**Background**

A national health service runs regional stores where drivers put pallets into racks day and night. Drivers are scarce, and racks and goods are damaged. The service wants driverless pallet stackers and buys them by framework tender. Private warehouses will order to the same specification, so 150 trucks a year are planned.

**Goals**

- Carry 1,500 kg at a 600 mm load centre up to 3.5 m, falling to 800 kg at 6 m.
- Travel at 2 m/s, and stop from that speed before reaching a person.
- Raise the forks to 6 m within 25 s.
- Work eight hours on one charge: 15 pallets an hour, each raised to 3.5 m at full load, with 60 m travelled each way. Recharge unattended within 4 hours.
- Works cost of at most €45,000, for a tender price near €90,000.

**Constraints**

- EUR pallets to EN 13698-1, 1,200 × 800 × 144 mm, entered from the 800 mm end. The openings are 100 mm high and lie 72.5 to 300 mm each side of the middle. Floor pallets stand 100 mm apart, flush in front.
- At most 1.15 m wide, 2.4 m long over the forks and 3.2 m high when lowered. The forks must reach 1.8 m before the truck grows taller.
- Aisles of 2.9 m, including 200 mm of manoeuvring room.
- Truck and load together at most 3.5 t, for suspended floors.
- Dry concrete, with hollows up to 3 mm.
- No floor tracks. Goods up to 2.5 m high hide the walls.
- 48 V lithium-ion supply.
- ISO 3691-4; lowering at most 0.6 m/s even after a hose bursts (ISO 3691-1); finger gaps to ISO 13854 where anything rises past the body.
- The maker cuts and welds plate, machines parts and assembles trucks. Its mill takes plate up to 1.5 × 1 m, but no work taller than 300 mm. New tooling is limited to €200,000.

**Design reasoning**

**Where the legs can go**

The floor limit comes first. A counterbalanced truck carries its load about 0.75 m ahead of the front axle. With its own mass centred 0.6 m behind that axle, it needs 1,500 × 0.75 / 0.6 = 1,875 kg just to balance. With a third in hand, truck and load come to about 4 t, against 3.5 t allowed. Legs outside the pallet would save that mass, but they have only the 100 mm between neighbours. So the legs go into the pallet's own openings and the forks drop over them. The load centre then lies 140 mm inside the load wheels' bogie pins, and no ballast is needed.

Everything must now fit under 100 mm. From the floor up I have 22 clearance, a 60 leg, 7 of air and a 6 fork deck, so the lowered forks are 95 high. Each leg is 130 wide, S355. With an estimated 18 kN on the load wheels, its root sees 9 kN × 830 mm / 78,000 mm³ = 96 MPa.

Four 85 mm polyurethane rollers sit in two rocking bogies. Each bears about 460 kg and is rated at 650. A 5° rock lifts a roller's top to 90, which is above the deck's underside at 89, so each deck has a window there.

Each fork is two upright cheeks astride the leg, joined by the deck. The forks span 570 and clear the outer pallet blocks by 15. At the heel, 7.36 kN × 600 mm on two 15 × 80 sections gives 138 MPa. The outer throat is weaker: half of the fork's load at 656 mm on 15 × 73 gives about 180 MPa, and I expect about 250 at the curve. Under a threefold proof load S355 would yield, so the cheeks are 450 HB plate, preheated for welding.

**Six metres from a low mast**

A two-stage mast 3.1 m tall with 0.5 m of overlap lifts only about 5.2 m. I use three stages, 2,622 high. One central ram of 960 stroke raises the carriage 1,920 through chains. Two side rams of 2,000 then raise the middle stage, whose chains pull up the inner one. The forks reach 95 + 1,920 + 4,000 = 6,015. A driver would want a clear view through the middle; nobody rides here, so one central free-lift ram is enough and saves a cylinder.

I estimate the carriage at 130 kg, the inner stage at 180, of which 40 rise with the free-lift ram, and the middle at 200.

- Free lift, 65 mm plunger: (2 × 1,630 + 40) kg × 9.81 / 3,318 mm² = 98 bar.
- Main lift, two 45 mm plungers: (2 × 1,810 + 200) kg × 9.81 / 3,181 mm² = 118 bar.

Relief is at 145 bar. The free lift needs less pressure, so it moves first without a sequence valve. The pump gives it 24 l/min, or 0.24 m/s at the forks, and the main lift 32 l/min, or 0.33 m/s; 118 bar at that flow is 6.3 kW of oil power from an 8 kW motor.

Every cylinder port with an oil line has a burst valve. At the main rams' feet they shut at 25 l/min, or 0.52 m/s at the forks. A leaking mast hose drains both lifts at once: with 25 l/min at the main rams' heads too and 50 at the free ram, they could sink at 0.52 + 0.50 = 1.02 m/s, against 0.6 allowed. So the heads' valves shut at 15 l/min and the free ram's at 20, which leaves 0.31 + 0.20 = 0.51 m/s. Going up, each head passes 12 l/min of the free lift's 24; going down, the lowering valve throttles to 18 before the main rams land. If the hose leaks while the truck lowers, the lowering valve's 0.33 m/s comes on top, so the safety controller shuts the holding valve once the forks sink faster than 0.4 m/s.

Fully out, a main ram is 4.5 m long and would bear 18.7 kN even with 1,500 kg up there. Hooks hold its tube near 1.76 m, which leaves 2.82 m free. The 45 mm plunger then buckles at about 50 kN.

At full height the stages overlap by only 421 mm between rollers. With 800 kg up there, the worst roller bears about 9 kN, or some 595 MPa on its track. S355 begins to yield near 635. So all six uprights are rolled S450 profiles, which would just bear 1,500 kg at the top. Sideways stability is the tighter limit there, so the load chart has to be enforced from lift pressure and fork height.

**One wheel that drives and steers**

Two fixed driven wheels could steer by speed difference only if the load wheels swivelled, and there is no height for that. One wheel on the centre line drives and turns ±90°. The truck then pivots between its load wheels with a 1,790 mm radius to the bumper's corner. The pallet's far corner swings 613 mm, so the aisle is 1,790 + 613 + 200 = 2.60 m.

A 3 kW motor at 2,700 rpm through 17.96:1 turns the 254 mm wheel at 2.0 m/s. With 6 mm worn off the tyre that would be 1.9, so the motor runs up to 2,700 × 254 / 242 = 2,834 rpm as the tyre wears. It gives about 180 Nm, or 1.4 kN at the floor, against some 0.6 kN of rolling drag.

Turning on the spot under 12.8 kN takes about 0.6 × 12,800 × 0.1 / 4 = 190 Nm. The steering gearmotor gives 320 after losses, through a 17-tooth pinion on a 100-tooth ring. At its 600 Nm peak the teeth carry 4 kN, about 200 MPa at the pinion's roots, so both gears are hardened 42CrMo4. The gearbox is bought and hangs from a bought slewing ring.

With a raised load, a three-point base is too narrow: about 100 mm to each side at the centre of mass. Two sprung castors widen it to about 250. On a tyre worn by 6 mm, in a 3 mm hollow, each takes 1.5 kN + 9 × 60 N = 2.0 kN and leaves the drive wheel 8.7 kN. Above 0.5 m of fork height their oil locks hold them rigid, and the truck creeps.

**Seeing and stopping**

The brake's 32 Nm makes 4.5 kN at the floor. That slows 3,150 kg at 1.44 m/s², so stopping takes 1.4 m plus about 0.6 m for response. Two floor scanners at the leg roots look under the raised load, and a third looks out through a slot in the tail bumper. Their fields reach 2.4 m ahead of truck or load. With the forks ahead, braking takes load off the drive wheel, and a stop from 2 m/s needs a grip of 0.7. Until a grip test shows that, the truck is held to 1.5 m/s forks first, under the full 2.4 m field. Even at a grip of 0.3, 0.3 × (8.7 - 1.0) = 2.3 kN then stops it in about 1.5 + 0.5 = 2.0 m. The safety controller is also to stop lowering while a floor scanner sees anyone beside the forks, because they close on the legs to 7 mm; the field for that is still to be worked out. The navigation laser looks out at about 2.82 m, over the goods. Raised stages stand in its forward view. The truck only creeps then, but whether the rest of the view still places it at the rack is to be tested; if not, it needs a second laser.

**Energy**

A laden lift to 3.5 m takes 12.4 s at about 8.1 kW, or 28 Wh. With the empty lift and 120 m of travel, a pallet costs about 60 Wh. Adding 0.25 kW for electronics, eight hours take 9.2 kWh. Sixteen 280 Ah cells at 51.2 V hold 14.3 kWh, of which I use 80%. The pack crosses the body and slides out at the far side. Side contacts at 70 A return 3.6 kW.

**Made 150 times a year**

Castings would need patterns that this volume and cost aim don't repay. Frame, carriage and ties are cut plate, welded. The mill can't take the chassis, so the steering seats are milled in a loose 25 mm deck, which is screwed in afterwards; no weld then draws them. Mast and chassis meet over shims, with 15 mm holes for M12 bolts, because both weldments stray. In these holes the mast could stand 1.5 mm further aft and leave fingers only 24.5, so it is bolted up against a 25 mm gauge between the middle stage's foot and the front bulkhead, low down and, with the stage raised, at the bulkhead's top.

The large covers are vacuum-formed ABS, on cheap single-sided tools, which asks for drafted walls and rounded edges. Horns, console and sensor cap are injection moulded for their slits and openings. Those four moulds will take much of the tooling money.

The mast hose runs over its own pulley at 92 mm radius. Its lower fitting stands 3 mm forward of the pulley's plumb line: straight below, a corner of its nut could leave fingers only 23 mm to the body, and here it leaves 26. Two sheave cables run beside the chains, each taut between a fixed and a sprung clamp, so that chain wear doesn't load their plugs.

Assembly starts with the deck, bogies and castors. The drive unit goes in from below, then steering motor, pump, tank, traction motor and controls from above. The mast is built aside and craned in, followed by sensor head, battery and covers. A hatch in the hood gives access to the drive bay.

**Check against the brief**

- Load: lift pressure met, 118 of 145 bar; height 6,015 mm unladen, with only 15 mm for the give of loaded mast and chains, so to be tested. Sideways stability is a miss: with 800 kg at 6 m the centre of mass is about 3.4 m up, which gives only some 4° before tipping. This is the design's weakest point. For 1,500 kg at 3.5 m the angle is still to be worked out.
- Speed: met tail first, 2.0 m/s on a new or a worn tyre; forks first a miss, 1.5 m/s until the grip test. Stopping: about 2.0 m by calculation, but on the worn tyre it needs a grip of at least 0.55; with less the stop grows longer, and if it passes the field's 2.4 m, the truck must run slower tail first too. From 2 m/s with the forks ahead, braking takes about 2 kN off the drive wheel, and it needs 4.7 / 6.7 = 0.7; to be tested.
- Lift time: 20 of 25 s by calculation. Lowering after a burst: 0.52 m/s at most through the main rams' feet, and 0.31 + 0.20 = 0.51 m/s for both lifts through a leaking mast hose, against 0.6 allowed. Both to be tested. If that hose leaks while the truck lowers, the forks could reach 0.33 + 0.51 = 0.84 m/s until the holding valve shuts: a miss until a test shows that it shuts before they pass 0.6.
- Eight hours: 9.2 of 11.5 kWh, recharged in about 3 hours; to be tested. Fifteen pallets an hour leave 240 s each: 120 m at 1.5 m/s take 80 and the laden lift 12.4. Whether the rest is enough for lowering, docking and turning needs a trial.
- Width 1,024 of 1,150, length 2,168 of 2,400, height 2,856 of 3,200 mm: met. The forks reach 2,015 before the truck grows, against 1,800: met.
- Aisle: met, 2.60 of 2.9 m. Neighbours: met; everything wider than the forks stays behind the pallet's face. Pallet openings: met on a level floor, with 15 mm beside the forks but only 5 above them. Where the pallet stands in a 3 mm hollow, 2 mm are left, so entry there is to be tested. On a tyre worn by 6 mm the tail sinks and the fork tips rise 6 × 410 / 1,520 = 1.6 mm, which leaves 0.4, and nothing if the drive wheel stands in a hollow too: a miss, so the forks must rest lower or the tyre be changed sooner.
- Truck and load: 3.15 t by estimate; to be weighed.
- Floor hollows: met with the forks low, with 9 of the castors' 12 mm used on a worn tyre. With the castors locked, the drive wheel's grip in a hollow is to be tested. Held rigid, they could bear the whole tail there, 12.8 / 2 = 6.4 kN each against 4.9 rated, and leave that wheel without grip or brake. So how far the locks must give has to be worked out first.
- View over goods: met with the forks low, 2.82 m against 2.5; open with the stages raised. Supply: met, 48 V class.
- Finger gap between body and rising mast: 26 mm as drawn, however the lower hose fitting's nut is turned, and at least 25 by the gauge; to be measured. The forks still close on the legs to 7 mm and on the mast beam to 5: a miss until the scanners' field for lowering is worked out. The ISO 3691-4 assessment must cover it; that is still to be done.
- Works cost and tooling: not costed. Both must be priced before release, against €45,000 and €200,000 and with the oil tank's mould. Plate weldments, a single drive wheel, one free-lift ram and vacuum-formed covers serve them.

**Next**

Four things come first. The first three hold up the release, as do the locked castors and the forks' height on a worn tyre, and the model below has neither of the first two.

1. Set the castors 450 mm out, not 300, in a tail 1.1 m wide: (200 + 450) / 2 = 325 mm gives about 5.5°, for a tilt test to confirm. Out there they would swing into the side plates and stand in the floor scanners' view, so the tail's plates and bumper and the scanners' places have to be worked out with them.
2. Work out the floor scanners' field for lowering, which must tell a person beside the forks from the neighbouring pallets.
3. Let the mast hose leak while the truck lowers, and time the holding valve: the forks must stay within 0.6 m/s. If they don't, the truck needs a quicker valve or must lower more slowly; 0.60 - 0.51 leaves only 0.09 m/s without the valve's help.
4. Test the drive wheel's grip, tail first and with the forks ahead. From 0.7 up, the truck may run at 2 m/s that way too.

design.py (build123d, millimetres) builds the pieces and their assembly, and ends with product, the parts list, where each made piece names the folder of its shop programs. Its other words: bodies: what moves as one, the first standing still; joins: how the copies of a body hold; joints: a tree, each at 0 in the pose drawn; stops: copies that meet at the end of a range; couples: gears, screws, belts and cables; rolls: how it runs on the floor; cables: drawn only; order: each copy with the way it comes from, and how far; show: about six seconds of the product at work; along: threaded on before the wire is fixed; carries: the load of its use; yearly: how many are made in a year; spec: the ratings, loads, sizes and flows of such a product; drives: what moves each axis; tools: tool points with their payload; unit: two parts of one bought reducer or screw; harnesses: wires and cables with their ends, holds and runs, cut to length. Part 1 of 6:

FILE: design.py
"""Driverless fork-over pallet stacker with a triplex mast: 1,500 kg, 6 m, 48 V lithium-ion.

The forks point to -x and drop over the support legs, and the mast is bolted between the side plates,
so the driven axes are traction, steering, free lift and main lift. x = 0 is the pallet's rear face.
"""

from contextlib import contextmanager
from functools import cache
from math import acos, atan, cos, degrees, hypot, pi, radians, sin, tan

from build123d import *


# Chassis. A pair is (from, to).
SIDES = (-1, 1)
BODY_HALF, SIDE_T = 400, 8
BAY_HALF = BODY_HALF - SIDE_T
BODY_FRONT, SILL_Z = 100, 40
FRAME_Z = (22, 82)
BEAM_X = (95, 366)
LEG_X, LEG_Y = (-865, 195), (135, 265)
LEG_MID = sum(LEG_Y) / 2
BOGIE_X, BOGIE_Z, BOGIE_HALF, BOGIE_WIDE, BOGIE_T = -735, 50, 58, 90.5, 8  # leaves the wheels 0.5 of end play
BOGIE_PIN_D, WHEEL_AXLE_D, AXLE_SEAT, LINK_END = 24.92, 19.98, 20, 80  # a running fit and a slip fit
HUB_SEAT, SHEAVE_SEAT = 46.99, 79.98  # press fits
LOAD_WHEEL_D, LOAD_HUB_D, LOAD_WHEEL_W, WHEEL_BEARING_W = 85, 65, 70, 14
FRONT_WALL_X, REAR_WALL_X = (358, 366), (590, 600)
SHOULDER_Z, SHOULDER_END = (1135, 1150), 250
MAST_SHIM, MAST_HOLE, MAST_BOLT_HALF, LUG_T, EAR_T = 3, 15, 28, 12, 20  # shims and wide holes take up what the two weldments stray
EAR_AT, LUG_AT = (172, 360), (165, 118)
EAR_BOLTS, LUG_BOLTS = [[(x + s * MAST_BOLT_HALF, v) for s in SIDES] for x, v in (EAR_AT, LUG_AT)]
DECK_Z, DECK_HALF, DECK_PLAY, LEDGE_T, LEDGE_LAP = (385, 410), 318, 8, 25, 50  # the deck stands clear of the fillet welds
LEDGE_BOLTS, DECK_LUG = [(x, DECK_HALF - LEDGE_LAP / 2) for x in (630, 938)], (630, 115)
DECK_BOLTS = [(x, s * y) for s in SIDES for x, y in (*LEDGE_BOLTS, DECK_LUG)]
CASTOR, CASTOR_Z, CASTOR_D, CASTOR_TRAIL = (745, 300), (165, 180), 100, 35
CASTOR_TRAVEL, CASTOR_BARREL, CASTOR_PLUG = 12, 70, (-25, 0, 135)
CASTOR_BOLTS = [(a * 52, b * 40) for a in SIDES for b in SIDES]
BUMPER_X, BUMPER_TOP, BUMPER_T, BUMPER_R = (940, 1020), 300, 6, 48
POD, POD_D, POD_Z, POD_T, POD_R, POD_TURN = (125, 418), 184, (140, 250), 2, 30, 45  # a pod's 270 degrees end along the flank
SCANNER_BOLTS, SCANNER_PLUG = [(-25, -30), (-25, 30)], (60, 0, -60)
TAIL_SCANNER, SCAN_GAP = (950, -200), (100, 140)  # it looks out between bumper and sill, round both corners
WINDOW, WINDOW_SIZE = (700, 885), (92, 80)
WINDOW_BOLTS = [(a * 56, b * 30) for a in SIDES for b in SIDES]
KEEPER_BOLTS = [(350, 976), (350, 1016)]
MAST_STOP = (357, 770)
EDGE_BREAK = 0.3  # milled on the cut plates that lie open to the hand
STOP_HOLE = 22.3  # IEC 60947-5 mounting hole

# Drive unit
STEER_X, DRIVE_WHEEL_D, DRIVE_WHEEL_W, RIM_D = 785, 254, 100, 200
AXLE_Z = DRIVE_WHEEL_D / 2
SPUR_RATIO, BEVEL_RATIO, COUNTER_Y = 4, 4.49, -90  # 17.96:1 in all
MODULE, RING_TEETH, PINION_TEETH, BACKLASH = 3, 100, 17, 0.2
RING_Z, STEER_ANGLE = (321, 346), 54
SLEW_BORE, SLEW_PILOT, SLEW_H, PILOT_PLAY, SEAT_PLAY = 160, 240, 40, 0.03, 0.08  # the two centring diameters of the slewing ring
SLEW_SEATS = [(108, 150, 1), (108, SLEW_PILOT / 2, 5)]  # under the deck: radius from, to, depth
STEER_REACH = MODULE * (RING_TEETH + PINION_TEETH) / 2
STEER_MOTOR = (STEER_X + STEER_REACH * cos(radians(STEER_ANGLE)), STEER_REACH * sin(radians(STEER_ANGLE)))
STEER_ENCODER, CENTRE_SWITCH = (STEER_MOTOR[0], -STEER_MOTOR[1]), (STEER_X, -162)
DECK_PILOTS = [(100, (STEER_X, 0)), (60, STEER_MOTOR), (68, STEER_ENCODER)]

# Hydraulics
PUMP, PUMP_SHELF_Z = (800, 285), (555, 570)
TANK_SIZE, TANK_R, TANK_WALL, TANK_PLAY = (240, 200, 385), 25, 5, 2
TANK, TANK_STOP_X = (790, TANK_SIZE[1] / 2 + TANK_PLAY - BAY_HALF), 40
TANK_RODS = [(TANK[0] + a * (TANK_SIZE[0] / 2 + 6.5), TANK[1]) for a in SIDES]
TANK_STOP, TANK_STOP_BOLTS = (70, 45, 12), (-22, 22)
TANK_STOP_AT = (TANK[0] + TANK_STOP_X, TANK[1] + TANK_SIZE[1] / 2 + TANK_PLAY + TANK_STOP[2] / 2)
PORT_H, HEAD_PORT_H, PORT_FACE_D, PORT_SINK, PORT_BOSS_H, PORT_BORE = 34, 26, 26, 3, 14, 8  # ISO 9974-1 ports, M16 x 1.5
PORT_Z, PORT_SEAT_D = FRAME_Z[1] + PORT_H, PORT_FACE_D + 0.5
TEE_BOLTS = [(-18, PORT_Z + 25), (18, PORT_Z + 25)]

# Mast
MAST_X, MAST_TOP, STAGE_FOOT = (105, 225), 2622, 106
MAST_MID = sum(MAST_X) / 2
FLANGE_T, FLANGE_W, WEB_T = 15, 60, 10
OUTER_Y, MIDDLE_Y, INNER_Y = (280, 320), 247, 184
ROLLER_D, ROLLER_W, ROLLER_BORE, ROLLER_GAP, ROLLER_SHIM = 89.2, 25, 40, 2, 1  # graded rollers set the play
THRUST_D, THRUST_T, THRUST_FIT, THRUST_PLAY = 30, 8, 0.08, 0.5  # a pad in each stub's end bears on the next web
STOP_T, OVERRUN = 20, 12  # the carriage meets its stops this far above full free lift
ROLLER_LOW, ROLLER_HIGH = 154, 2575
TIE_T, STAGE_TIE_T, TIE_BACK = 45, 40, 480
GUSSET, GUSSET_TOE = (60, 120), 10  # along the middle top tie and down its upright
FINGER_GAP = 26  # between the body's front and all that rises past it; ISO 13854 asks 25
STAGE_BACK = FRONT_WALL_X[0] - FINGER_GAP
REST_D, RESTS = 40, [(175, 110), (255, 135)]  # the lowered carriage and inner stage stand on these posts
MID_TIE_Z, GUARD_Z, INNER_TIE_Z = 2080, 1708, 1050
TOP_TIE_Z, STAGE_TIE_Z = MAST_TOP - TIE_T, MAST_TOP - STAGE_TIE_T
CLIP_OUT, CLIP_Y, CLIP_Z = 7, 312, (1300, 1600, 1900, 2180)
CONDUIT_D, CONDUIT_H, CONDUIT_CLIPS = 20.5, 17, [(250, 338, 0), (440, 170, 90)]  # x, y and turn on the top tie
HOLD_DOWN_D, HOLD_DOWNS = 4.2, [(x, s * y) for x, y, _ in CONDUIT_CLIPS[1:] for s in SIDES]  # the rear clips' pilots run through, for the screws that hold the tie while it is milled
APRON_X, APRON_Y, APRON_T, APRON_STEP, APRON_FOLD = 264, OUTER_Y[1] + 32, 2, 20, 2496
APRON_EDGE = [(26, 2612, 6), (26, 2570, 10), (83, 2545, 10), (83, 2440, 30), (46, 2262, 12)]  # half width, height, rounding
APRON_BOLTS, TAG_Z, TAG_BOLTS = [(s * 14, MAST_TOP - 28) for s in SIDES], 2294, [(s * 18, 0) for s in SIDES]
MAIN_RAM, MAIN_D, MAIN_STROKE = (270, 286), 45, 2000
FREE_X, FREE_D, FREE_STROKE = 210, 65, 960
BASE_H, PISTON_H, HEAD_H, GLAND_H, GLAND_RIM = 60, 30, 90, 50, 12
BASE_SPIGOT, HEAD_SOCKET, PISTON_SOCKET, OIL_WAY_X, PISTON_FOOT = 3, 6, 6, 21, (19, 4)
PLUNGER_FOOT, WIPER_Z = PISTON_H - PISTON_SOCKET, GLAND_H + 5
GUARD_X, GUARD_END = (318, 337), 275  # the guard's finger behind a main cylinder
HOOK_T, HOOK_BOLTS = 15, [(8, 50), (22, 50)]
FREE_FOOT = STAGE_FOOT + STAGE_TIE_T
FREE_PLUNGER = FREE_STROKE + 96
MAIN_PLUNGER = STAGE_TIE_Z - FRAME_Z[1] - BASE_H - PLUNGER_FOOT
CHAIN_R, CHAIN_H, SHEAVE_W, SHEAVE_DROP, CHEEK_T, SHIM_T = 60, 15, 50, 90, 10, 2
CHAIN_TRACK, FEED_TRACK = 16, 39  # from the sheave's inboard face
HOSE_D, FEED_D, SHEAVE_BEARING_W = 16, 7, 21
FLOAT, KEEPER_R, KEEPER_D = 1.5, 75, 10  # end play between welded cheeks and under a circlip; a rod keeps each chain on
PULLEY, PULLEY_R, PULLEY_W, HANGER_T = (322, 2470), 100, 22, 25  # x and z of the mast hose's own pulley
PIPE_D, PIPE_WALL, PIPE_R, PIPE_SEAT, ELBOW_H = 12, 1.5, 24, 18, 14
MAIN_SHEAVE, FREE_SHEAVE_Y, ANCHOR_RELIEF = (325, 169), 48, 25
MAIN_CHAIN_Y, FREE_CHAIN_Y = MAIN_SHEAVE[1] + CHAIN_TRACK, FREE_SHEAVE_Y + CHAIN_TRACK
STEADY_BOLTS, COUPLER, COUPLER_OUT = [(280, -22), (280, 22)], (416, -234), 30
INNER_COUPLER, RISING_CABLE, SPRING_TURN = (245, -92), (240, -140), 15
MAST_FEED_Y, FORK_FEED_Y = -MAIN_SHEAVE[1] - FEED_TRACK, -FREE_SHEAVE_Y - FEED_TRACK
GRIP_EYE, GRIP_T, GRIP_HALF, GRIP_POST = 22, 3, 15, (16, 6, 160)  # a cable clamp's eye and half length; its post's section and screw height
SPRING_WIRE, SPRING_D, SPRING_FREE, SPRING_FITTED = 1.6, 16, 82, 110  # lengths inside the loops

# Fork carriage; its heights count from the top of the forks
FORK_LOW, FORK_Z = 95, 400
LIFTED = FORK_Z - FORK_LOW
FORK_FACE, FORK_LENGTH, FORK_Y, FORK_DEPTH = 5, 1150, (111, 285), 68  # 15 clear of the outer blocks of an EN 13698-1 pallet
FORK_CHEEK_T, FORK_DECK_T, BACK_T, BACK_H, CARRIAGE_BACK = 15, 6, 8, 700, 85
HEEL_DEPTH, HEEL_R, HEEL_BACK, SHANK_BACK = 80, 25, 90, 98
INNER_HEEL_R, INNER_HEEL_BACK, HEEL_GAP = 35, 125, (5, 9)  # the lowered inner heels clear the mast beam behind and beside them
THROAT_Z, THROAT_BLEND = (58, 70), 25  # between these heights a heel's throat runs out to the back plate
WHEEL_WINDOW = (190, 86)  # in each fork's deck, over the load wheels
CARRIAGE_ROLLERS, ANCHOR_BAR_Z = (65, 525), (70, 95)
DRAW_WIRE, DRAW_BOLT_Y, DRAW_TOP, DRAW_PLUG = (60, 22), 62, 82, (0, -30, 43)
CHEEK_BOLTS = [(36, 130), (36, 260)]
TIP_SENSOR_X, HEEL_SENSOR, FORK_HUB = -1085, (-70, 14), (0, 250)  # the heel sensor faces the pallet's cross board

# Battery
BATTERY_X, BATTERY_HALF, BATTERY_Z, BATTERY_LID, CASE_T = (373, 583), 440, (200, 960), 90, 3
BATTERY_MID, BATTERY_W, LID_R = sum(BATTERY_X) / 2, BATTERY_X[1] - BATTERY_X[0], 25
CELL, CELLS_IN_ROW, POLE_X = (174, 72, 204), 8, 61  # 280 Ah prismatic cell
TIER_H, TIER_T, END_T, END_HALF, PAD_T = 260, 5, 12, 70, 4
LINER_T, FUSE_H, FUSE_REACH, TONGUE_T, BMS_FLANGE = 1, 4, 26, 0.8, 6
LINK_T, LINK_W, HUMP_H, HUMP_TOP = 3, 26, 16, 18
RACK_HALF, RACK_STUDS = (98, 430), [(a * 70, b * 400) for a in SIDES for b in SIDES]
GASKET_FREE, GASKET_T = 3, 2  # the lifting eyes draw the lid down on its posts, which squeezes both gaskets by a third
CELL_PITCH = CELL[1] + LINER_T
END_Y = (CELL_PITCH * CELLS_IN_ROW - LINER_T) / 2 + PAD_T
TIER_Z = [BATTERY_Z[0] + CASE_T + TIER_T + k * (TIER_H + TIER_T) for k in range(3)]
TIER_BOLT_X = (80, 36)
TIER_BOLTS = [[(a * x, b * (END_Y + END_T / 2)) for a in SIDES for b in SIDES] for x in TIER_BOLT_X]
BMS_Y, LID_POSTS = -130, (-290, 275)
TOWER, TOWER_Y, TOWER_TOP, PLUG_Z = (126, 56), -180, 996, 978  # the pack's sockets face the near side's slot
LUG_TURN = (35, -15)  # each tier's lugs are turned away from its posts
SLIDE, SLIDE_BOLTS = (40, 25, 6), [(24, y) for y in (-330, 0, 330)]
PACK_BOLTS = [(616, 290), (616, 330)]

# Covers
COVER_T, HOOD_TOP, HOOD_R, CREASE_R, DRAFT, TRIM_GAP = 3, 1370, 20, 8, 1, 0.4
SHELL_T, LID_DEEP = 5, 15  # hood, lid and tail cover bear a leaning hand
RIM_START, RIM_SLOPE = (345, 1335), 8
HOOD_BAY = (15, 270, 295)  # depth and half widths: between the horns the lip stands back to the front bulkhead
TAIL_FOOT, TAIL_LEAN, TAIL_HALF, TAIL_FLAT, TAIL_H = (960, 303), 1.5, 413, 290, 936
TAIL_ROWS = [(0, 60), (70, 52), (150, 45), (240, 40), (330, 38)]  # height, depth
TAIL_BOLTS = [(265, 400), (265, 900)]
PANEL_DEEP, BLOCK_T = 13, 10
PANEL_EDGE = [(345, 1330, 12), (931, 1247, 14), (956, 305, 12), (850, 305, 12), (716, 1062, 35), (588, 1116, 14), (568, 1173, 12), (371, 1249, 14)]
PANEL_BOLTS = [(470, 1262), (850, 1180), (915, 790), (905, 345)]
HOOD_BOLTS, LID_BOLT_Y, HATCH = [(580, 255), (931, 198)], 208, (240, 370, 80)
LID_X, LID_SIZE, LID_CORNER = 777, (306, 470), 105
TRAY_X, TRAY_HALF, TRAY_DEEP = (395, 530), 200, 28
HORN_ROWS = [(1340, 335, 552, 300, 404), (1510, 415, 522, 315, 398), (1586, 445, 497, 335, 378)]  # z, x from, to, y from, to
HORN_MID, HORN_BEVELS = (450, 352), (9, 18, 16)
GUIDE_TURN, GUIDE_T, GUIDE_FOOT, GUIDE_TOP, GUIDE_GAP = 18, 10, 1385, 206, (6, 18)
HORN_BOLTS, HORN_LEAD, LENS_HOLES = [(390, 328), (515, 328)], (450, 324), [(u, 0) for u in (-24, 0, 24)]
LAMP_BOARD, LAMP_BOARD_AT, LAMP_BOLTS = (76, 50), (450, 340, 1400), [(-30, -16), (30, -16)]
CONSOLE_X, CONSOLE_HALF, CONSOLE_TOP = (542, 612), 192, 1615
CONSOLE_STOP, CONSOLE_BUTTON, DISPLAY_Z = (150, 1582), (150, 1500), 1520
CONSOLE_BOLTS = [(x, s * (CONSOLE_HALF + 9)) for x in (CONSOLE_X[0] + 22, CONSOLE_X[1] - 22) for s in SIDES]
CONSOLE_POSTS = [(REAR_WALL_X[0] - 10, s * 75) for s in SIDES]
CONSOLE_LEADS = [(578, y) for y in (-145, 0, 145)]
DISPLAY_BOLTS = [(a * 96, b * 56) for a in SIDES for b in SIDES]

# Sensor head
POST_Z, POST_HALF, POST_DEEP, POST_T, ARM_T = (2440, 2730), 65, 65, 8, 6
HEAD_SHIM = 3  # shims from a set of 1 to 5 thick take up what channel, weldment and coat stray
ARM_HALF, ARM_FOOT, ARM_TOP, ARM_END = POST_HALF - POST_T - HEAD_SHIM, 2460, 2700, 850
POST_BOLTS, ARM_BOLTS, ARM_REST = [(-25, 2600), (25, 2600)], [(520, z) for z in (2480, 2565, 2660)], (520, 2452)
POST_WAYS = [(s * 22, ARM_TOP - 18) for s in SIDES]
HEAD_RIM, HEAD_ROWS = 2650, [(548, 92, 2778), (700, 98, 2782), (790, 93, 2768), (850, 76, 2746)]  # x, half width, top
SHELL_BOLTS, SHELL_SPACER = [(695, 2678), (740, 2678)], 40
COLLAR_ROOT_R, NOTCH_TOP = 2, ARM_TOP + ARM_T + 1
LASER_X, LASER_BOLTS, HUB_X, BEACON_ROD_X, BEACON = 695, [(695, -32), (695, 32)], 635, 596, (630, 2505)
OBSTACLE, OBSTACLE_TILT, OBSTACLE_HALF = (772, 2525), 40, ARM_HALF - ARM_T - HEAD_SHIM
CAMERA_Z, SPOT = 2718, (-108, 2624)
SPOT_TILT, SPOT_LENS = 33, (36, 3)  # the beam meets the floor 3.9 m beyond the bumper

# Controller plate: places are (y, z)
PLATE_Y, PLATE_Z, PLATE_T = (-305, 380), (880, 1240), 8
PLATE_FACE = REAR_WALL_X[1] + PLATE_T
PLATE_BOLTS = [(y, z) for y in (-160, 165, 365) for z in (890, 1072)]
UNITS = {  # place, size
    "Power unit": ([(-230, 975)], (130, 150, 50)), "Inverter": ([(-60, 975), (265, 975)], (170, 150, 50)),
    "Steering inverter": ([(95, 975)], (110, 150, 50)), "Converter": ([(-230, 1160)], (120, 100, 40)),
    "Safety controller": ([(110, 1160)], (160, 150, 45)), "Navigation computer": ([(285, 1160)], (170, 140, 55))}
BAR_Z, POLE_H, BAR_T = {"plus": 1020, "minus": 992}, 60, 4
BAR_POSTS = {"plus": (-195, -90, 65, 235), "minus": (-195, -30, 125, 295)}
BOARD, BOARD_AT, BOARD_T, SPACER_H = (170, 110), (-62, 1160), 1.6, 10
BOARD_BOLTS = [(a * 79, b * 49) for a in (-1, 0, 1) for b in SIDES]
CAN_NODE = ["AUX24", "GND", "CANH", "CANL"]
BOARD_PLUGS = {  # reference, place of pin 1, nets
    "supply": ("J1", (-68, 37), ["VIN", "GND"]), "safety": ("J2", (56, -36), ["PLC24", "GND", "CANH", "CANL", "GND", "OUT24"]),
    "computer": ("J3", (62, 38), ["PC24", *CAN_NODE[1:]]), "battery": ("J4", (-20, -36), CAN_NODE),
    "pressure": ("J5", (30, -36), ["AUX24", "GND", "PRESSURE"]), "valve": ("J6", (8, -36), ["COIL24", "VALVE"]), "power": ("J7", (-68, -36), ["COIL24", "CHARGE", "PRECHARGE"]),
    "near lamp": ("J8", (-22, 38), ["AUX24", "LAMP1"]), "far lamp": ("J9", (26, 38), ["AUX24", "LAMP2"]), "fan": ("J10", (44, 38), ["AUX24", "FAN"]),
    "height": ("J11", (-48, -36), CAN_NODE), "forks": ("J12", (-48, 38), CAN_NODE), "display": ("J13", (0, 38), CAN_NODE)}
TIE_RAILS, RAIL_T, RAIL_W, RAIL_PITCH = [(786, 1075), (540, 1264)], 4, 30, 20
RAIL_BOLTS, RAIL_SCREW, RAIL_PLAY = [(s * 8, -18) for s in SIDES], BAY_HALF - 19, 5
RISER_ROD, RISER_H, FLOOR_ROD, ROD_D, STAY_H = (625, 165), 410, (235, 150), 8, 20
RISER_FOOT, CASE_ROD_Y = DECK_Z[1] + 10, 412  # the same rod stands at each end of the battery's rack
BULKHEAD_WAYS = [(s * 352, 1085) for s in SIDES]
DECK_WAYS = [*[(RISER_ROD[0] + 25, s * (RISER_ROD[1] + 30)) for s in SIDES], (PUMP[0], PUMP[1] - 80)]

PITCH = {3: 0.5, 4: 0.7, 5: 0.8, 6: 1, 8: 1.25, 10: 1.5, 12: 1.75, 16: 2}
CLEAR = {3: 3.4, 4: 4.5, 5: 5.5, 6: 6.6, 8: 9, 10: 11, 12: 13.5, 16: 17.5}
UP, DOWN, AFT, FORE = (0, 0, 1), (0, 0, -1), (1, 0, 0), (-1, 0, 0)
S235, S355, C45 = "mild steel S235", "structural steel S355", "steel C45"
BLACK, DARK, WHITE, ZINC, TIN = "#17181a paint", "#2b2d30 plastic", "#e4e4e8 plastic", "zinc steel", "tin"
CUT = Mode.SUBTRACT
PIECES = {}


def made(material, finish, **more):
    """Enters the piece that the function builds in the parts list, as made here."""
    def enter(function):
        PIECES[function.__name__[5:].replace("_", " ").capitalize()] = {"folder": function.__name__[5:], "material": material, "finish": finish, **more}
        return function
    return enter


def bought(what, finish, grams, **more):
    """Enters the piece that the function builds in the parts list, as bought."""
    def enter(function):
        PIECES[function.__name__[5:].replace("_", " ").capitalize()] = {"bought": what, "finish": finish, "grams": grams, **more}
        return function
    return enter


def span(pair):
    return pair[1] - pair[0]


def around(radius, count, start=0, centre=(0, 0)):
    """A bolt circle."""
    return [(centre[0] + radius * cos(radians(start + 360 * k / count)), centre[1] + radius * sin(radians(start + 360 * k / count))) for k in range(count)]


def shifted(points, by):
    return [(u + by[0], v + by[1]) for u, v in points]


def both(points, axis=1):
    """The points, then their mirror images in reverse: half an outline becomes a whole one."""
    return [*points, *[tuple(-c if k == axis else c for k, c in enumerate(p)) for p in reversed(points)]]


def outline(points, plane=Plane.XY):
    """A sketch through (u, v) corners; a third number rounds that corner."""
    with BuildSketch() as sketch:
        with BuildLine():
            Polyline(*[p[:2] for p in points], close=True)
        make_face()
        for p in points:
            if len(p) > 2:
                fillet(sketch.vertices().sort_by_distance((*p[:2], 0))[0], p[2])
    return plane * sketch.sketch


def plate(points, thickness, plane=Plane.XY, mode=Mode.ADD):
    extrude(outline(points, plane), thickness, dir=plane.z_dir, mode=mode)


def turned(points, mode=Mode.ADD):
    """Revolves (radius, z) corners about z."""
    revolve(outline(points, Plane.XZ), Axis.Z, mode=mode)


def block(x, y, z, mode=Mode.ADD):
    with Locations((x[0], y[0], z[0])):
        Box(span(x), span(y), span(z), align=Align.MIN, mode=mode)


def boss(d, at, way, length, mode=Mode.ADD):
    with Locations(Plane(at, z_dir=way)):
        Cylinder(d / 2, length, align=(Align.CENTER, Align.CENTER, Align.MIN), mode=mode)


def holes(d, points):
    """Through holes along z."""
    with Locations(*points):
        Hole(d / 2)


def blind_tap(d, at, way, depth):
    """A tapped hole whose pilot runs on three pitches and ends in the drill's point."""
    core, end = (d - PITCH[d]) / 2, depth + 3 * PITCH[d]
    boss(d, at, way, depth, CUT)
    boss(2 * core, at, way, end, CUT)
    with Locations(Plane(at, z_dir=way).offset(end)):
        Cone(core, 0, 0.6 * core, align=(Align.CENTER, Align.CENTER, Align.MIN), mode=CUT)


def thread(d, at, way, depth, pitch=None, male=False):
    return {"male": male, "d": d, "pitch": pitch or PITCH[d], "from": list(at), "to": [a + w * depth for a, w in zip(at, way)]}


def tap_all(threads):
    """Opens the tapped holes of a bought unit."""
    for t in threads:
        way = Vector(t["to"]) - Vector(t["from"])
        boss(t["d"], t["from"], way, way.length, CUT)


def hexagon(flats, z, height, mode=Mode.ADD):
    plate(around(flats / 2 / cos(pi / 6), 6), height, Plane.XY.offset(z), mode)


def round_bar(d, length):
    with BuildPart() as p:
        boss(d, (0, 0, 0), UP, length)
    return p.part


def folded_u(width, height, length, t, r):
    """Sheet with two flanges folded up, along y and centred."""
    w = width / 2
    plate(both([(w, 0, r + t), (w, height), (w - t, height), (w - t, t, r)], 0), length, Plane.XZ.offset(-length / 2))


def rim_z(x):
    """Height of the hood's lower edge."""
    return RIM_START[1] - (x - RIM_START[0]) * tan(radians(RIM_SLOPE))


def seam_x(z):
    """The seam between the side plates and the tail cover."""
    return TAIL_FOOT[0] - (z - TAIL_FOOT[1]) * tan(radians(TAIL_LEAN))


# ---------------------------------------------------------------- covers

@cache
def hood_body(inset=0):
    """The hood as a solid, run on below its rim: shoulders, cut tail corners, a bay for the mast and the tray for the pendant."""
    top, (deep, half, mouth) = HOOD_TOP - HOOD_R, HOOD_BAY
    front = [(330, 1180), (368, top)]
    with BuildPart() as body:
        plate(both([(397, 1180), (389, 1325), (335, top)], 0), 1000, Plane.YZ)
        plate([*front, (948, top), (955, 1180)], 1000, Plane.XZ.offset(-500), Mode.INTERSECT)
        plate(both([(300, 420), (902, 420), (962, 270)]), 1500, mode=Mode.INTERSECT)
        for s in SIDES:  # the shoulders draw in toward the tail
            split(bisect_by=Plane((948, s * 280, top), z_dir=(0.047, s * 0.33, 1)), keep=Keep.BOTTOM)
        loft([outline(both([(x + deep, half), (x - deep, 2 * mouth - half)]), Plane.XY.offset(z)) for x, z in front], ruled=True, mode=CUT)
        offset(amount=HOOD_R - inset, kind=Kind.ARC)
        for s in SIDES:  # each ends in a crisp level crease, over a flank that deepens toward the tail
            flank = Plane((900, s * 414, 1260), z_dir=(0.08, s, 0.45)).offset(-inset)
            split(bisect_by=flank, keep=Keep.BOTTOM)
            fillet(body.faces().filter_by(flank).edges(), CREASE_R - inset)
        floor, lean = HOOD_TOP - TRAY_DEEP - inset, radians(20)
        for z in (floor, HOOD_TOP + 5):
            grow = 2 * ((z - HOOD_TOP) * tan(lean) + inset / cos(lean))
            with BuildSketch(Plane.XY.offset(z)), Locations((sum(TRAY_X) / 2, 0)):
                RectangleRounded(span(TRAY_X) + grow, 2 * TRAY_HALF + grow, 35 + grow / 2)
        loft(mode=CUT)
        for z, radius in ((floor, 8 + inset), (HOOD_TOP - inset, 9 - inset)):
            fillet([e for e in body.edges().filter_by_position(Axis.Z, z - 0.01, z + 0.01)
                    if abs(e.center().X - sum(TRAY_X) / 2) < 85 and abs(e.center().Y) < TRAY_HALF + 20], radius)
    return body.part


@made("ABS", DARK)
def make_hood():
    with BuildPart() as p:
        add(hood_body())
        add(hood_body(SHELL_T), mode=CUT)
        plate([(250, 1100), (250, rim_z(250)), (1050, rim_z(1050)), (1050, 1100)], 1000, Plane.XZ.offset(-500), CUT)
        with BuildSketch(Plane.XY.offset(HOOD_TOP)), Locations((LID_X, 0)):  # service hatch
            RectangleRounded(*HATCH)
        extrude(amount=-SHELL_T, mode=CUT)
        for d, points in ((CLEAR[6], both(HOOD_BOLTS)), (CLEAR[4], both(HORN_BOLTS) + CONSOLE_BOLTS), (18, both([HORN_LEAD])), (25, CONSOLE_LEADS),
                          (23, CONSOLE_POSTS), (CLEAR[3], both(shifted(LAMP_BOLTS, LAMP_BOARD_AT)))):
            for at in points:
                boss(d, (*at, HOOD_TOP), DOWN, SHELL_T, CUT)
    return p.part


def dish(edge, inset, deep=PANEL_DEEP):
    """A shallow formed dish as a solid: drafted walls and a rounded crown, run on below z = 0."""
    lean = radians(10)
    with BuildPart() as body:
        for z in (-8, deep - inset):
            with BuildSketch(Plane.XY.offset(z)):
                add(edge)
                offset(amount=-z * tan(lean) - inset / cos(lean))
        loft(ruled=True)
        fillet(body.edges().group_by(Axis.Z)[-1], 8 - inset)
    return body.part


def lid_body(inset=0):
    u, v = LID_SIZE[0] / 2, LID_SIZE[1] / 2
    return dish(outline(both([(u, v, LID_CORNER), (-u, v, LID_CORNER)])), inset, LID_DEEP)


@made("ABS", "#34373a plastic")
def make_service_lid():
    with BuildPart() as p:
        add(lid_body())
        add(lid_body(SHELL_T), mode=CUT)
        split(bisect_by=Plane.XY.offset(TRIM_GAP))
        holes(CLEAR[4], both([(0, LID_BOLT_Y)]))
    return p.part


@cache
def panel_body(inset=0):
    return dish(outline(PANEL_EDGE), inset)


@made("ABS", WHITE)
def make_near_panel():
    with BuildPart() as p:
        add(panel_body())
        add(panel_body(COVER_T), mode=CUT)
        split(bisect_by=Plane.XY.offset(TRIM_GAP))
    return p.part


@made("ABS", WHITE)
def make_far_panel():
    with BuildPart() as p:
        add(make_near_panel())
        mirror(about=Plane.XZ, mode=Mode.REPLACE)
    return p.part


@made("ABS", WHITE)
def make_screw_block():
    with BuildPart() as p:
        boss(26, (0, 0, 0), UP, BLOCK_T)
        holes(3.3, [(0, 0)])
    return p.part


def tail_section(z, depth, inset):
    """Plan of the tail cover: a flat middle and an arc to each side, run on behind the seam."""
    r = ((TAIL_HALF - TAIL_FLAT) ** 2 + depth ** 2) / (2 * depth)
    edge = TAIL_FLAT + ((r - inset) ** 2 - (r - depth - 8) ** 2) ** 0.5
    with BuildSketch(Plane.XY.offset(z)) as sketch:
        with BuildLine():
            for s in SIDES:
                TangentArc((depth - inset, s * TAIL_FLAT), (-8, s * edge), tangent=(0, s))
            Line((depth - inset, -TAIL_FLAT), (depth - inset, TAIL_FLAT))
            Line((-8, -edge), (-8, edge))
        make_face()
    return sketch.sketch


def tail_body(inset=0):
    """The tail cover as a solid: straight above, flaring out to the bumper below."""
    with BuildPart() as body:
        loft([tail_section(z, depth, inset) for z, depth in [(-8, TAIL_ROWS[0][1] + 1), *TAIL_ROWS[1:]]])
        extrude(tail_section(*TAIL_ROWS[-1], inset), TAIL_H + 8 - TAIL_ROWS[-1][0], dir=UP)
    return body.part


@made("ABS", WHITE)
def make_tail_cover():
    with BuildPart() as p:
        add(tail_body())
        block((0, 100), (3 - TAIL_HALF, TAIL_HALF - 3), (0, TAIL_H), Mode.INTERSECT)
        add(tail_body(SHELL_T), mode=CUT)
        for y, z in both(TAIL_BOLTS, 0):
            boss(CLEAR[6], (0, y, z), AFT, 100, CUT)
    return p.part


def horn_body(inset=0):
    """The horn as a solid, with a bevel down its outer front corner."""
    sections = []
    for (z, x0, x1, y0, y1), bevel in zip(HORN_ROWS, HORN_BEVELS):
        x0, x1, y0, y1, bevel = x0 + inset, x1 - inset, y0 + inset, y1 - inset, bevel - inset * (2 - 2 ** 0.5)
        sections.append(outline([(x0, y0, 12 - inset), (x1, y0, 12 - inset), (x1, y1, 12 - inset), (x0 + bevel, y1, 8 - inset), (x0, y1 - bevel, 8 - inset)],
                                Plane.XY.offset(z - inset * (z == HORN_ROWS[-1][0]))))
    with BuildPart() as body:
        loft(sections, ruled=True)
    return body.part


def guide_plane(s):
    """The middle of a horn's light guide, which runs from the inner front corner to the outer rear one."""
    way = Vector(cos(radians(GUIDE_TURN)), s * sin(radians(GUIDE_TURN)), 0)
    return Plane((HORN_MID[0], s * HORN_MID[1], GUIDE_FOOT), way, way.cross(Vector(UP)))


def lens_plane(s):
    """The indicator's place on a horn's sloping front."""
    (z0, x0, *_), (z1, x1, *_) = HORN_ROWS[:2]
    return Plane((x0 + 0.7 * (x1 - x0), s * 368, z0 + 0.7 * (z1 - z0)), (x1 - x0, 0, z1 - z0), (z0 - z1, 0, x1 - x0))


def horn_outside():
    """The horn as a solid, less the slits for its two light guides."""
    guide, half = guide_plane(1), GUIDE_T / 2 + 0.05
    with BuildPart() as slit:
        plate(both([(half, 0), (half + 300 * tan(radians(0.6)), 300)], 0), 260, Plane(guide.origin, -guide.z_dir, guide.x_dir).offset(-130))
        plate([(GUIDE_GAP[0], GUIDE_TOP - 20), (GUIDE_GAP[1], GUIDE_TOP - 20), (GUIDE_GAP[1] - 0.3, GUIDE_TOP), (GUIDE_GAP[0] + 0.3, GUIDE_TOP)], 40, guide.offset(-20), CUT)
        add(horn_body(COVER_T), mode=CUT)
    return horn_body() - slit.part


def horn_hollow():
    """The horn's inside, and the hood's shoulder that it stands on."""
    with BuildPart() as body:
        add(horn_body(COVER_T))
        add(hood_body() & horn_body())
    return body.part


@made("ABS", "#24272e plastic")
def make_far_horn():
    with BuildPart() as p:
        add(horn_outside())
        add(horn_hollow(), mode=CUT)
        with Locations(lens_plane(1)), Locations(*LENS_HOLES):
            Cylinder(6, 12, mode=CUT)
    return p.part


@made("ABS", "#24272e plastic")
def make_near_horn():
    with BuildPart() as p:
        add(make_far_horn())
        mirror(about=Plane.XZ, mode=Mode.REPLACE)
    return p.part


@made("ABS", DARK)
def make_horn_block():  # the horn's floor, glued to both its side walls; its notch passes over the lamp board
    with BuildPart() as p:
        block((378, 527), (306.6, 399.5), (0, BLOCK_T))
        u, v = (c / 2 + 3 for c in LAMP_BOARD)
        plate(shifted(both([(u, v), (u, -2 * v)], 0), LAMP_BOARD_AT), BLOCK_T, mode=CUT)
        fillet(p.edges().filter_by(Axis.Z).group_by(Axis.Y)[1], 3)
        holes(3.3, HORN_BOLTS)
    return p.part


@made("acrylic", "#ffa040 plastic")
def make_front_guide():
    with BuildPart() as p:
        plate([(-98, 0), (-42, 125), (-9, GUIDE_TOP, 12), (GUIDE_GAP[0], GUIDE_TOP), (GUIDE_GAP[0], 32), (-45, 32, 5), (-45, 0)], GUIDE_T)
    return p.part


@made("acrylic", "#ffa040 plastic")
def make_rear_guide():
    with BuildPart() as p:
        plate([(GUIDE_GAP[1], GUIDE_TOP), (53, GUIDE_TOP, 12), (81, 125), (104, 0), (45, 0), (45, 32, 5), (GUIDE_GAP[1], 32)], GUIDE_T)
    return p.part


@made("acrylic", "#ffa040 plastic")
def make_indicator_lens():
    with BuildPart() as p:
        plate(both([(40, 12, 6), (-40, 12, 6)]), COVER_T)
    return p.part


DASH = Pos(CONSOLE_X[1], 0, HOOD_TOP) * Rot(0, -DRAFT, 0) * Location(Plane.YZ) * Pos(0, -HOOD_TOP)


def console_body(inset=0):
    x0, x1, half, top = CONSOLE_X[0] + inset, CONSOLE_X[1] - inset, CONSOLE_HALF - inset, CONSOLE_TOP - inset
    lean = (top - HOOD_TOP) * tan(radians(DRAFT))
    with BuildPart() as body:
        plate([(x0, HOOD_TOP), (x0 + 3 * lean, top), (x1 - lean, top), (x1, HOOD_TOP)], 2 * half, Plane.XZ.offset(-half))
        plate(both([(half, HOOD_TOP), (half - lean, top)], 0), 1000, Plane.YZ, Mode.INTERSECT)
        fillet(body.edges().filter_by_position(Axis.Z, HOOD_TOP + 1, CONSOLE_TOP + 1), 10 - inset)
        if not inset:  # feet
            plate(both([(x1 - 12, half + 18, 8), (x0 + 12, half + 18, 8)]), COVER_T, Plane.XY.offset(HOOD_TOP))
    return body.part


def console_openings():
    with BuildPart() as plugs:
        with BuildSketch(Plane(DASH)):
            with Locations((0, DISPLAY_Z)):  # display window
                RectangleRounded(177, 109, 2)
                with Locations(*DISPLAY_BOLTS):
                    Circle(CLEAR[3] / 2)
            with Locations(*both([CONSOLE_STOP, CONSOLE_BUTTON], 0)):
                Circle(STOP_HOLE / 2)
        extrude(amount=COVER_T + 1, dir=FORE)
    return plugs.part


@made("ABS", DARK)
def make_console():
    with BuildPart() as p:
        add(console_body())
        add(console_body(COVER_T), mode=CUT)
        add(console_openings(), mode=CUT)
        holes(CLEAR[4], [(*at, HOOD_TOP) for at in CONSOLE_BOLTS])
        for at in CONSOLE_POSTS:
            boss(CLEAR[6], (*at, CONSOLE_TOP), DOWN, COVER_T, CUT)
    return p.part


def collar_root(body):
    """The edge in which the laser's collar meets the cap's top."""
    return [e for e in body.faces().filter_by(GeomType.CONE).edges() if e.geom_type == GeomType.BSPLINE]


def head_body(inset=0):
    """The sensor head's cap as a solid: a humped top, drafted walls and the collar round the laser."""
    slope, x0, x1 = tan(radians(DRAFT)), HEAD_ROWS[0][0] + 1 + inset, HEAD_ROWS[-1][0] - 1 - inset
    with BuildPart() as body:
        loft([outline(both([(half - inset, HEAD_RIM), (half - inset - (top - inset - HEAD_RIM) * slope, top - inset, 34 - inset)], 0), Plane.YZ.offset(x)) for x, half, top in HEAD_ROWS])
        plate([(x0, HEAD_RIM - 1), (x1, HEAD_RIM - 1), (x1 - 200 * slope, HEAD_RIM + 199), (x0 + 200 * slope, HEAD_RIM + 199)], 300, Plane.XZ.offset(-150), Mode.INTERSECT)
        fillet([e for e in body.edges() if e.center().Z > HEAD_RIM + 1 and not x0 + 5 < e.center().X < x1 - 5], 10 - inset)
        if not inset:
            with Locations((LASER_X, 0, 2779)):
                Cone(58, 56, 18)
            fillet(collar_root(body), COLLAR_ROOT_R)
    return body.part


def head_notch():
    """The arm's way through both ends of the cap."""
    with BuildPart() as body:
        plate(both([(ARM_HALF + 4, HEAD_RIM), (ARM_HALF + 1, NOTCH_TOP)], 0), 1000, Plane.YZ)
    return body.part


def head_hollow():
    """The cap's inside, with the laser's opening and a notch at each end for the arm."""
    with BuildPart() as body:
        add(head_body(COVER_T))
        with Locations((LASER_X, 0, 2770)):
            Cone(54, 53, 40)
        fillet(collar_root(body), COLLAR_ROOT_R + COVER_T)
        add(head_notch())
    return body.part


@made("ABS", "#24272e plastic")
def make_head_shell():
    with BuildPart() as p:
        add(head_body())
        add(head_hollow(), mode=CUT)
        for x, z in SHELL_BOLTS:
            boss(CLEAR[5], (x, -150, z), (0, 1, 0), 300, CUT)
    return p.part


@made("steel DC01", BLACK)
def make_pod_hood():
    r, h = POD_D / 2, span(POD_Z)
    with BuildPart() as p:
        turned([(4.5, 0), (r, 0, POD_R), (r, h), (r - POD_T, h), (r - POD_T, POD_T, POD_R - POD_T), (4.5, POD_T)])
        holes(CLEAR[6], SCANNER_BOLTS)
        boss(24, (0, 0, POD_T - SCANNER_PLUG[2]), AFT, POD_D, CUT)
    return p.part


# ---------------------------------------------------------------- chassis weldment

@made(S355, BLACK)
def make_mast_beam():
    x0, x1 = BEAM_X
    notch_x, notch_y = INNER_HEEL_BACK + HEEL_GAP[0], FORK_Y[0] - HEEL_GAP[1]
    with BuildPart() as p:
        plate(both([(x1, BAY_HALF), (x0, BAY_HALF), (x0, LEG_Y[1] + 0.5), (LEG_X[1], LEG_Y[1] + 0.5, 4), (LEG_X[1], LEG_Y[0] - 0.5, 4),
                    (notch_x, LEG_Y[0] - 0.5), (notch_x, notch_y, 8), (x0, notch_y)]), span(FRAME_Z))
        holes(CLEAR[10], both([MAIN_RAM]))
        holes(ANCHOR_RELIEF, both([(MAIN_SHEAVE[0] - CHAIN_R, MAIN_CHAIN_Y)]))  # the anchors' studs sink into these as the chains are taken up
        for s in SIDES:
            blind_tap(6, (x0, s * DRAW_BOLT_Y, span(FRAME_Z) / 2), AFT, 14)
    return p.part


@made(S355, BLACK)
def make_rest_post():
    return round_bar(REST_D, STAGE_FOOT - FRAME_Z[1])


@made(S355, BLACK)
def make_support_leg():
    half, h = span(LEG_Y) / 2, span(FRAME_Z)
    with BuildPart() as p:
        plate(both([(LEG_X[1], half, 6), (LEG_X[0], half, 42)]), h)
        plate(both([(BOGIE_X + 108, BOGIE_WIDE / 2 + 1.5, 8), (BOGIE_X - 108, BOGIE_WIDE / 2 + 1.5, 18)]), h, mode=CUT)
        boss(25, (BOGIE_X, -half, BOGIE_Z - FRAME_Z[0]), (0, 1, 0), 2 * half, CUT)
        for s in SIDES:
            boss(8, (BOGIE_X, s * (half - 9), h), DOWN, 25, CUT)
    return p.part


@made(S355, BLACK)
def make_side_plate():
    top = rim_z(935) - 4
    with BuildPart() as p:
        plate([(MAST_X[1], SILL_Z), (BUMPER_X[0], SILL_Z), (BUMPER_X[0], BUMPER_TOP + 0.5), (TAIL_FOOT[0] - 1, BUMPER_TOP + 0.5), (seam_x(top) - 1, top),
               (RIM_START[0], RIM_START[1] - 4), (SHOULDER_END, SHOULDER_Z[1], 30), (BODY_FRONT, SHOULDER_Z[1]), (BODY_FRONT, POD_Z[1] + SIDE_T), (MAST_X[1], POD_Z[1] + SIDE_T, 10)], SIDE_T)
        plate([(FRONT_WALL_X[1], BATTERY_Z[0] - 5, 4), (REAR_WALL_X[0], BATTERY_Z[0] - 5, 4), (REAR_WALL_X[0], BATTERY_Z[1] + 58, 15), (FRONT_WALL_X[1], BATTERY_Z[1] + 58, 15)], SIDE_T, mode=CUT)
        with BuildSketch(), Locations(WINDOW):
            RectangleRounded(*WINDOW_SIZE, 6)
        extrude(amount=SIDE_T, mode=CUT)
        holes(5, shifted(WINDOW_BOLTS, WINDOW))
        holes(8, KEEPER_BOLTS + PACK_BOLTS)
        holes(CLEAR[4], PANEL_BOLTS)
        holes(CLEAR[4], shifted([(v, u) for u, v in RAIL_BOLTS], TIE_RAILS[0]) + shifted(RAIL_BOLTS, TIE_RAILS[1]))
    return p.part


@made(S355, BLACK)
def make_front_bulkhead():
    with BuildPart() as p:
        plate(both([(245, FRAME_Z[1]), (245, 180, 15), (375, 180, 15), (375, FRAME_Z[1]), (BAY_HALF, FRAME_Z[1]), (BAY_HALF, 1328)], 0), span(FRONT_WALL_X))
        holes(50, BULKHEAD_WAYS)
        holes(6, TEE_BOLTS)
        holes(ROD_D + 0.2, both([FLOOR_ROD], 0))
    return p.part


@made(S355, BLACK)
def make_rear_bulkhead():
    with BuildPart() as p:
        plate(both([(BAY_HALF, SILL_Z), (BAY_HALF, 1270)], 0), span(REAR_WALL_X))
        with BuildSketch():
            with Locations(*both([(175, 125)], 0)):
                RectangleRounded(100, 90, 20)
            with Locations((-345, 1105)):
                RectangleRounded(60, 170, 20)
        extrude(amount=span(REAR_WALL_X), mode=CUT)
        holes(6, PLATE_BOLTS)
        holes(ROD_D + 0.2, both([FLOOR_ROD], 0))
    return p.part


@made(S355, BLACK)
def make_battery_floor():
    with BuildPart() as p:
        plate(both([(FRONT_WALL_X[1], BAY_HALF), (REAR_WALL_X[0], BAY_HALF)]), 10)
        holes(5, [(x, y) for u, y in SLIDE_BOLTS for x in (FRONT_WALL_X[1] + u, REAR_WALL_X[0] - u)])
    return p.part


@made("HDPE", "black plastic")
def make_battery_slide():
    w, h, t = SLIDE
    with BuildPart() as p:
        plate([(0, 0), (w, 0), (w, t), (t, t), (t, h), (0, h)], 2 * (BAY_HALF - RAIL_PLAY), Plane.XY.offset(RAIL_PLAY - BAY_HALF))
        with Locations(*[Plane((u, t, v), z_dir=(0, 1, 0)) for u, v in SLIDE_BOLTS]):
            CounterSinkHole(CLEAR[5] / 2, 6.6, counter_sink_angle=90)
    return p.part


RING_BOLTS, SLEW_BOLTS, MOTOR_BOLTS = around(92, 6), around(133, 6, STEER_ANGLE + 30), around(100, 4, STEER_ANGLE + 45)
STEER_BOLTS, PUMP_BOLTS, WHEEL_BOLTS = around(60, 4, STEER_ANGLE + 45), around(96, 3, 30), around(55, 5, 90)
ANGLE_BOLTS, TANK_STOP_HOLES = around(44, 2, 20), shifted([(u, 0) for u in TANK_STOP_BOLTS], TANK_STOP_AT)

@made(S355, BLACK)
def make_drive_deck():  # milled as a loose plate and bolted in, so that no weld draws its seats
    with BuildPart() as p:
        plate(both([(REAR_WALL_X[1] + DECK_PLAY, DECK_HALF, 10), (975, DECK_HALF, 25)]), span(DECK_Z))
        holes(MAST_HOLE, DECK_BOLTS)
        holes(CLEAR[6], TANK_STOP_HOLES)
        for inner, outer, depth in SLEW_SEATS:
            with BuildSketch(), Locations((STEER_X, 0)):
                Circle(outer)
                Circle(inner, mode=CUT)
            extrude(amount=depth, mode=CUT)
        for d, at in DECK_PILOTS:
            holes(d, [at])
        holes(6, shifted(ANGLE_BOLTS, STEER_ENCODER))
        holes(CLEAR[10], shifted(SLEW_BOLTS, (STEER_X, 0)))
        holes(8, shifted(MOTOR_BOLTS, (STEER_X, 0)) + shifted(STEER_BOLTS, STEER_MOTOR) + TANK_RODS)
        holes(12, [CENTRE_SWITCH])
        holes(44, DECK_WAYS)
    return p.part


@made(S355, BLACK)
def make_deck_ledge():  # ledges and lugs are welded in while screwed to a flat jig plate
    y = DECK_HALF - LEDGE_LAP
    with BuildPart() as p:
        plate([(REAR_WALL_X[1], BAY_HALF), (REAR_WALL_X[1], y), (965, y, 15), (950, BAY_HALF)], LEDGE_T)
        holes(12, LEDGE_BOLTS)
    return p.part


@made(S355, BLACK)
def make_deck_lug():
    half = LEDGE_LAP / 2
    with BuildPart() as p:
        plate(both([(REAR_WALL_X[1] - DECK_LUG[0], half), (half, half, 12)]), LEDGE_T)
        holes(12, [(0, 0)])
    return p.part


@made(S355, BLACK)
def make_castor_shelf():
    half = BAY_HALF - CASTOR[1]
    with BuildPart() as p:
        plate([(REAR_WALL_X[1] - CASTOR[0], half), (75, half), (75, -60, 20), (REAR_WALL_X[1] - CASTOR[0], -60)], span(CASTOR_Z))
        holes(10, CASTOR_BOLTS)
        holes(CASTOR_BARREL + 2, [(0, 0)])
    return p.part


@made(S355, BLACK)
def make_pump_shelf():
    with BuildPart() as p:
        plate([(REAR_WALL_X[1], BAY_HALF), (REAR_WALL_X[1], 250), (770, 172, 20), (815, 172, 10), (835, 225, 20), (905, 255, 20), (905, BAY_HALF)], span(PUMP_SHELF_Z))
        holes(122, [PUMP])
        holes(30, LEDGE_BOLTS[:1])  # for the socket on a deck bolt
        holes(10, shifted(PUMP_BOLTS, PUMP))
    return p.part


@made(S355, BLACK)
def make_front_plate():
    with BuildPart() as p:
        block((OUTER_Y[1] + 3, BAY_HALF), (POD_Z[1] + SIDE_T, SHOULDER_Z[0]), (0, BUMPER_T))
        holes(STOP_HOLE, [MAST_STOP])
    return p.part


@made(S355, BLACK)
def make_shoulder_plate():
    with BuildPart() as p:
        block((BODY_FRONT, MAST_X[1]), (OUTER_Y[1] + 3, BAY_HALF), (0, span(SHOULDER_Z)))
        holes(12, EAR_BOLTS)
    return p.part


@made(S355, BLACK)
def make_mast_lug():
    with BuildPart() as p:
        plate([(MAST_X[0], FRAME_Z[1]), (MAST_X[1], FRAME_Z[1]), (MAST_X[1], 138, 10), (MAST_X[0], 138, 10)], LUG_T)
        holes(MAST_HOLE, LUG_BOLTS)
    return p.part


@made(S235, ZINC)
def make_mast_shim():  # slid in to suit the gap, from a set of 1 to 5 thick
    with BuildPart() as p:
        plate(both([(46, -18, 3), (46, 20, 3)], 0), MAST_SHIM)
        with BuildSketch(), Locations(*both([(MAST_BOLT_HALF, -15)], 0)):
            SlotCenterToCenter(30, MAST_HOLE, rotation=90)
        extrude(amount=MAST_SHIM, mode=CUT)
    return p.part


@made(S355, BLACK)
def make_pod_bracket():
    with BuildPart() as p:
        boss(120, (0, 0, 0), UP, SIDE_T)
        holes(CLEAR[6], SCANNER_BOLTS)
    return p.part


@made(S355, BLACK)
def make_pod_foot():
    x, y = BEAM_X[0] - POD[0] - 0.5, BAY_HALF - POD[1]
    with BuildPart() as p:
        plate([(94, y), (94, 39, 15), (39, 94, 15), (-39, 94, 15), (-94, 39, 15), (-94, -39, 15), (-39, -94), (x, -94), (x, y)], 10)
    return p.part


@made(S235, BLACK)
def make_bumper():
    mid = (SCAN_GAP[1] + BUMPER_TOP) / 2
    with BuildPart() as p:
        folded_u(2 * BODY_HALF, span(BUMPER_X), BUMPER_TOP - SCAN_GAP[1], BUMPER_T, BUMPER_R)
        holes(CLEAR[6], [(TAIL_SCANNER[1] + s * 30, mid - POD_Z[1] - 22) for s in SIDES])
    return p.part


@made(S235, BLACK)
def make_bumper_sill():
    with BuildPart() as p:
        folded_u(2 * BODY_HALF, span(BUMPER_X), SCAN_GAP[0] - SILL_Z, BUMPER_T, BUMPER_R)
    return p.part


@made(S235, BLACK)
def make_bumper_ledge():
    with BuildPart() as p:
        plate(both([(TAIL_FOOT[0], BODY_HALF - BUMPER_T - 0.5), (BUMPER_X[1] - BUMPER_T, BODY_HALF - BUMPER_T - 0.5, BUMPER_R + 1)]), BUMPER_T)
    return p.part


@made(S235, BLACK)
def make_tail_tab():
    with BuildPart() as p:
        plate(both([(BAY_HALF, 20), (184, 20, 4)]), SIDE_T)
    return p.part


def tapped_post(length, d=6):
    with BuildPart() as p:
        boss(20, (0, 0, 0), UP, length)
        blind_tap(d, (0, 0, length), DOWN, 16)
    return p.part


@made(S235, BLACK)
def make_tail_boss():
    return tapped_post(TAIL_ROWS[-1][1] - SHELL_T)


HOOD_POST, CONSOLE_POST = 142.25, 390


@made(S235, BLACK)
def make_hood_post():
    return tapped_post(HOOD_POST)


@made(S355, BLACK)
def make_console_post():  # takes a blow on a stop button down to the chassis
    return tapped_post(CONSOLE_POST)


@made(S235, BLACK)
def make_tie_rail():  # cables are tied to its bridges; its slots take up what the side plates stray
    with BuildPart() as p:
        with BuildSketch():
            RectangleRounded(2 * (BAY_HALF - RAIL_PLAY), RAIL_W, 3)
            with GridLocations(RAIL_PITCH, 0, 36, 1):
                RectangleRounded(12, 14, 2, mode=CUT)
            with GridLocations(2 * RAIL_SCREW, 0, 2, 1):
                SlotCenterToCenter(8, CLEAR[5], mode=CUT)
        extrude(amount=RAIL_T)
    return p.part


@made(S235, BLACK)
def make_rail_angle():
    with BuildPart() as p:
        plate([(0, 0), (RAIL_W, 0), (RAIL_W, RAIL_T), (RAIL_T, RAIL_T), (RAIL_T, RAIL_W), (0, RAIL_W)], RAIL_W, Plane.XY.offset(-RAIL_W / 2))
        boss(5, (BAY_HALF - RAIL_SCREW, 0, 0), (0, 1, 0), RAIL_T, CUT)
        for u, v in RAIL_BOLTS:
            boss(4, (0, -v, u), AFT, RAIL_T, CUT)
    return p.part


@made(S235, BLACK)
def make_tank_stop():
    length, height, t = TANK_STOP
    with BuildPart() as p:
        plate(both([(length / 2, 0), (length / 2, height, 10)], 0), t)
        for u in TANK_STOP_BOLTS:
            blind_tap(6, (u, 0, t / 2), (0, 1, 0), 14)
    return p.part


@made(S235, BLACK)
def make_floor_rod():  # cables are tied to it
    return round_bar(ROD_D, REAR_WALL_X[1] - FRONT_WALL_X[0])


@made(S235, BLACK)
def make_riser_rod():  # cables are tied to it
    return round_bar(ROD_D, RISER_H)


@made(S235, BLACK)
def make_rod_stay():  # holds a riser rod's end
    with BuildPart() as p:
        block((REAR_WALL_X[1], RISER_ROD[0] - ROD_D / 2), (-STAY_H, 0), (0, RAIL_T))
    return p.part


@made(S235, BLACK)
def make_scanner_angle():
    x = BUMPER_X[1] - BUMPER_T - TAIL_SCANNER[0]
    with BuildPart() as p:
        plate([(0, 0), (60, 0), (60, 6), (6, 6), (6, 40), (0, 40)], 90, Plane.XY.offset(-45))
        for u, v in SCANNER_BOLTS:
            boss(CLEAR[6], (x + u, 0, v), (0, 1, 0), 6, CUT)
            boss(6, (0, 22, v), AFT, 6, CUT)
    return p.part


# ---------------------------------------------------------------- wheels

def ring(outside, bore, width):
    with BuildPart() as p:
        boss(outside, (0, 0, 0), UP, width)
        holes(bore, [(0, 0)])
    return p.part


def pin_profile(d, length):
    return [(0, 0), (d / 2 - 1, 0), (d / 2, 1), (d / 2, length - 1), (d / 2 - 1, length), (0, length)]


def bearing_bore(seat, deep, width):
    """The bore of a wheel with a bearing seat and its lead-in at each end, from the top down."""
    r = seat / 2
    return [(r + 0.5, width), (r, width - 0.5), (r, width - deep), (r - 3, width - deep), (r - 3, deep), (r, deep), (r, 0.5), (r + 0.5, 0)]
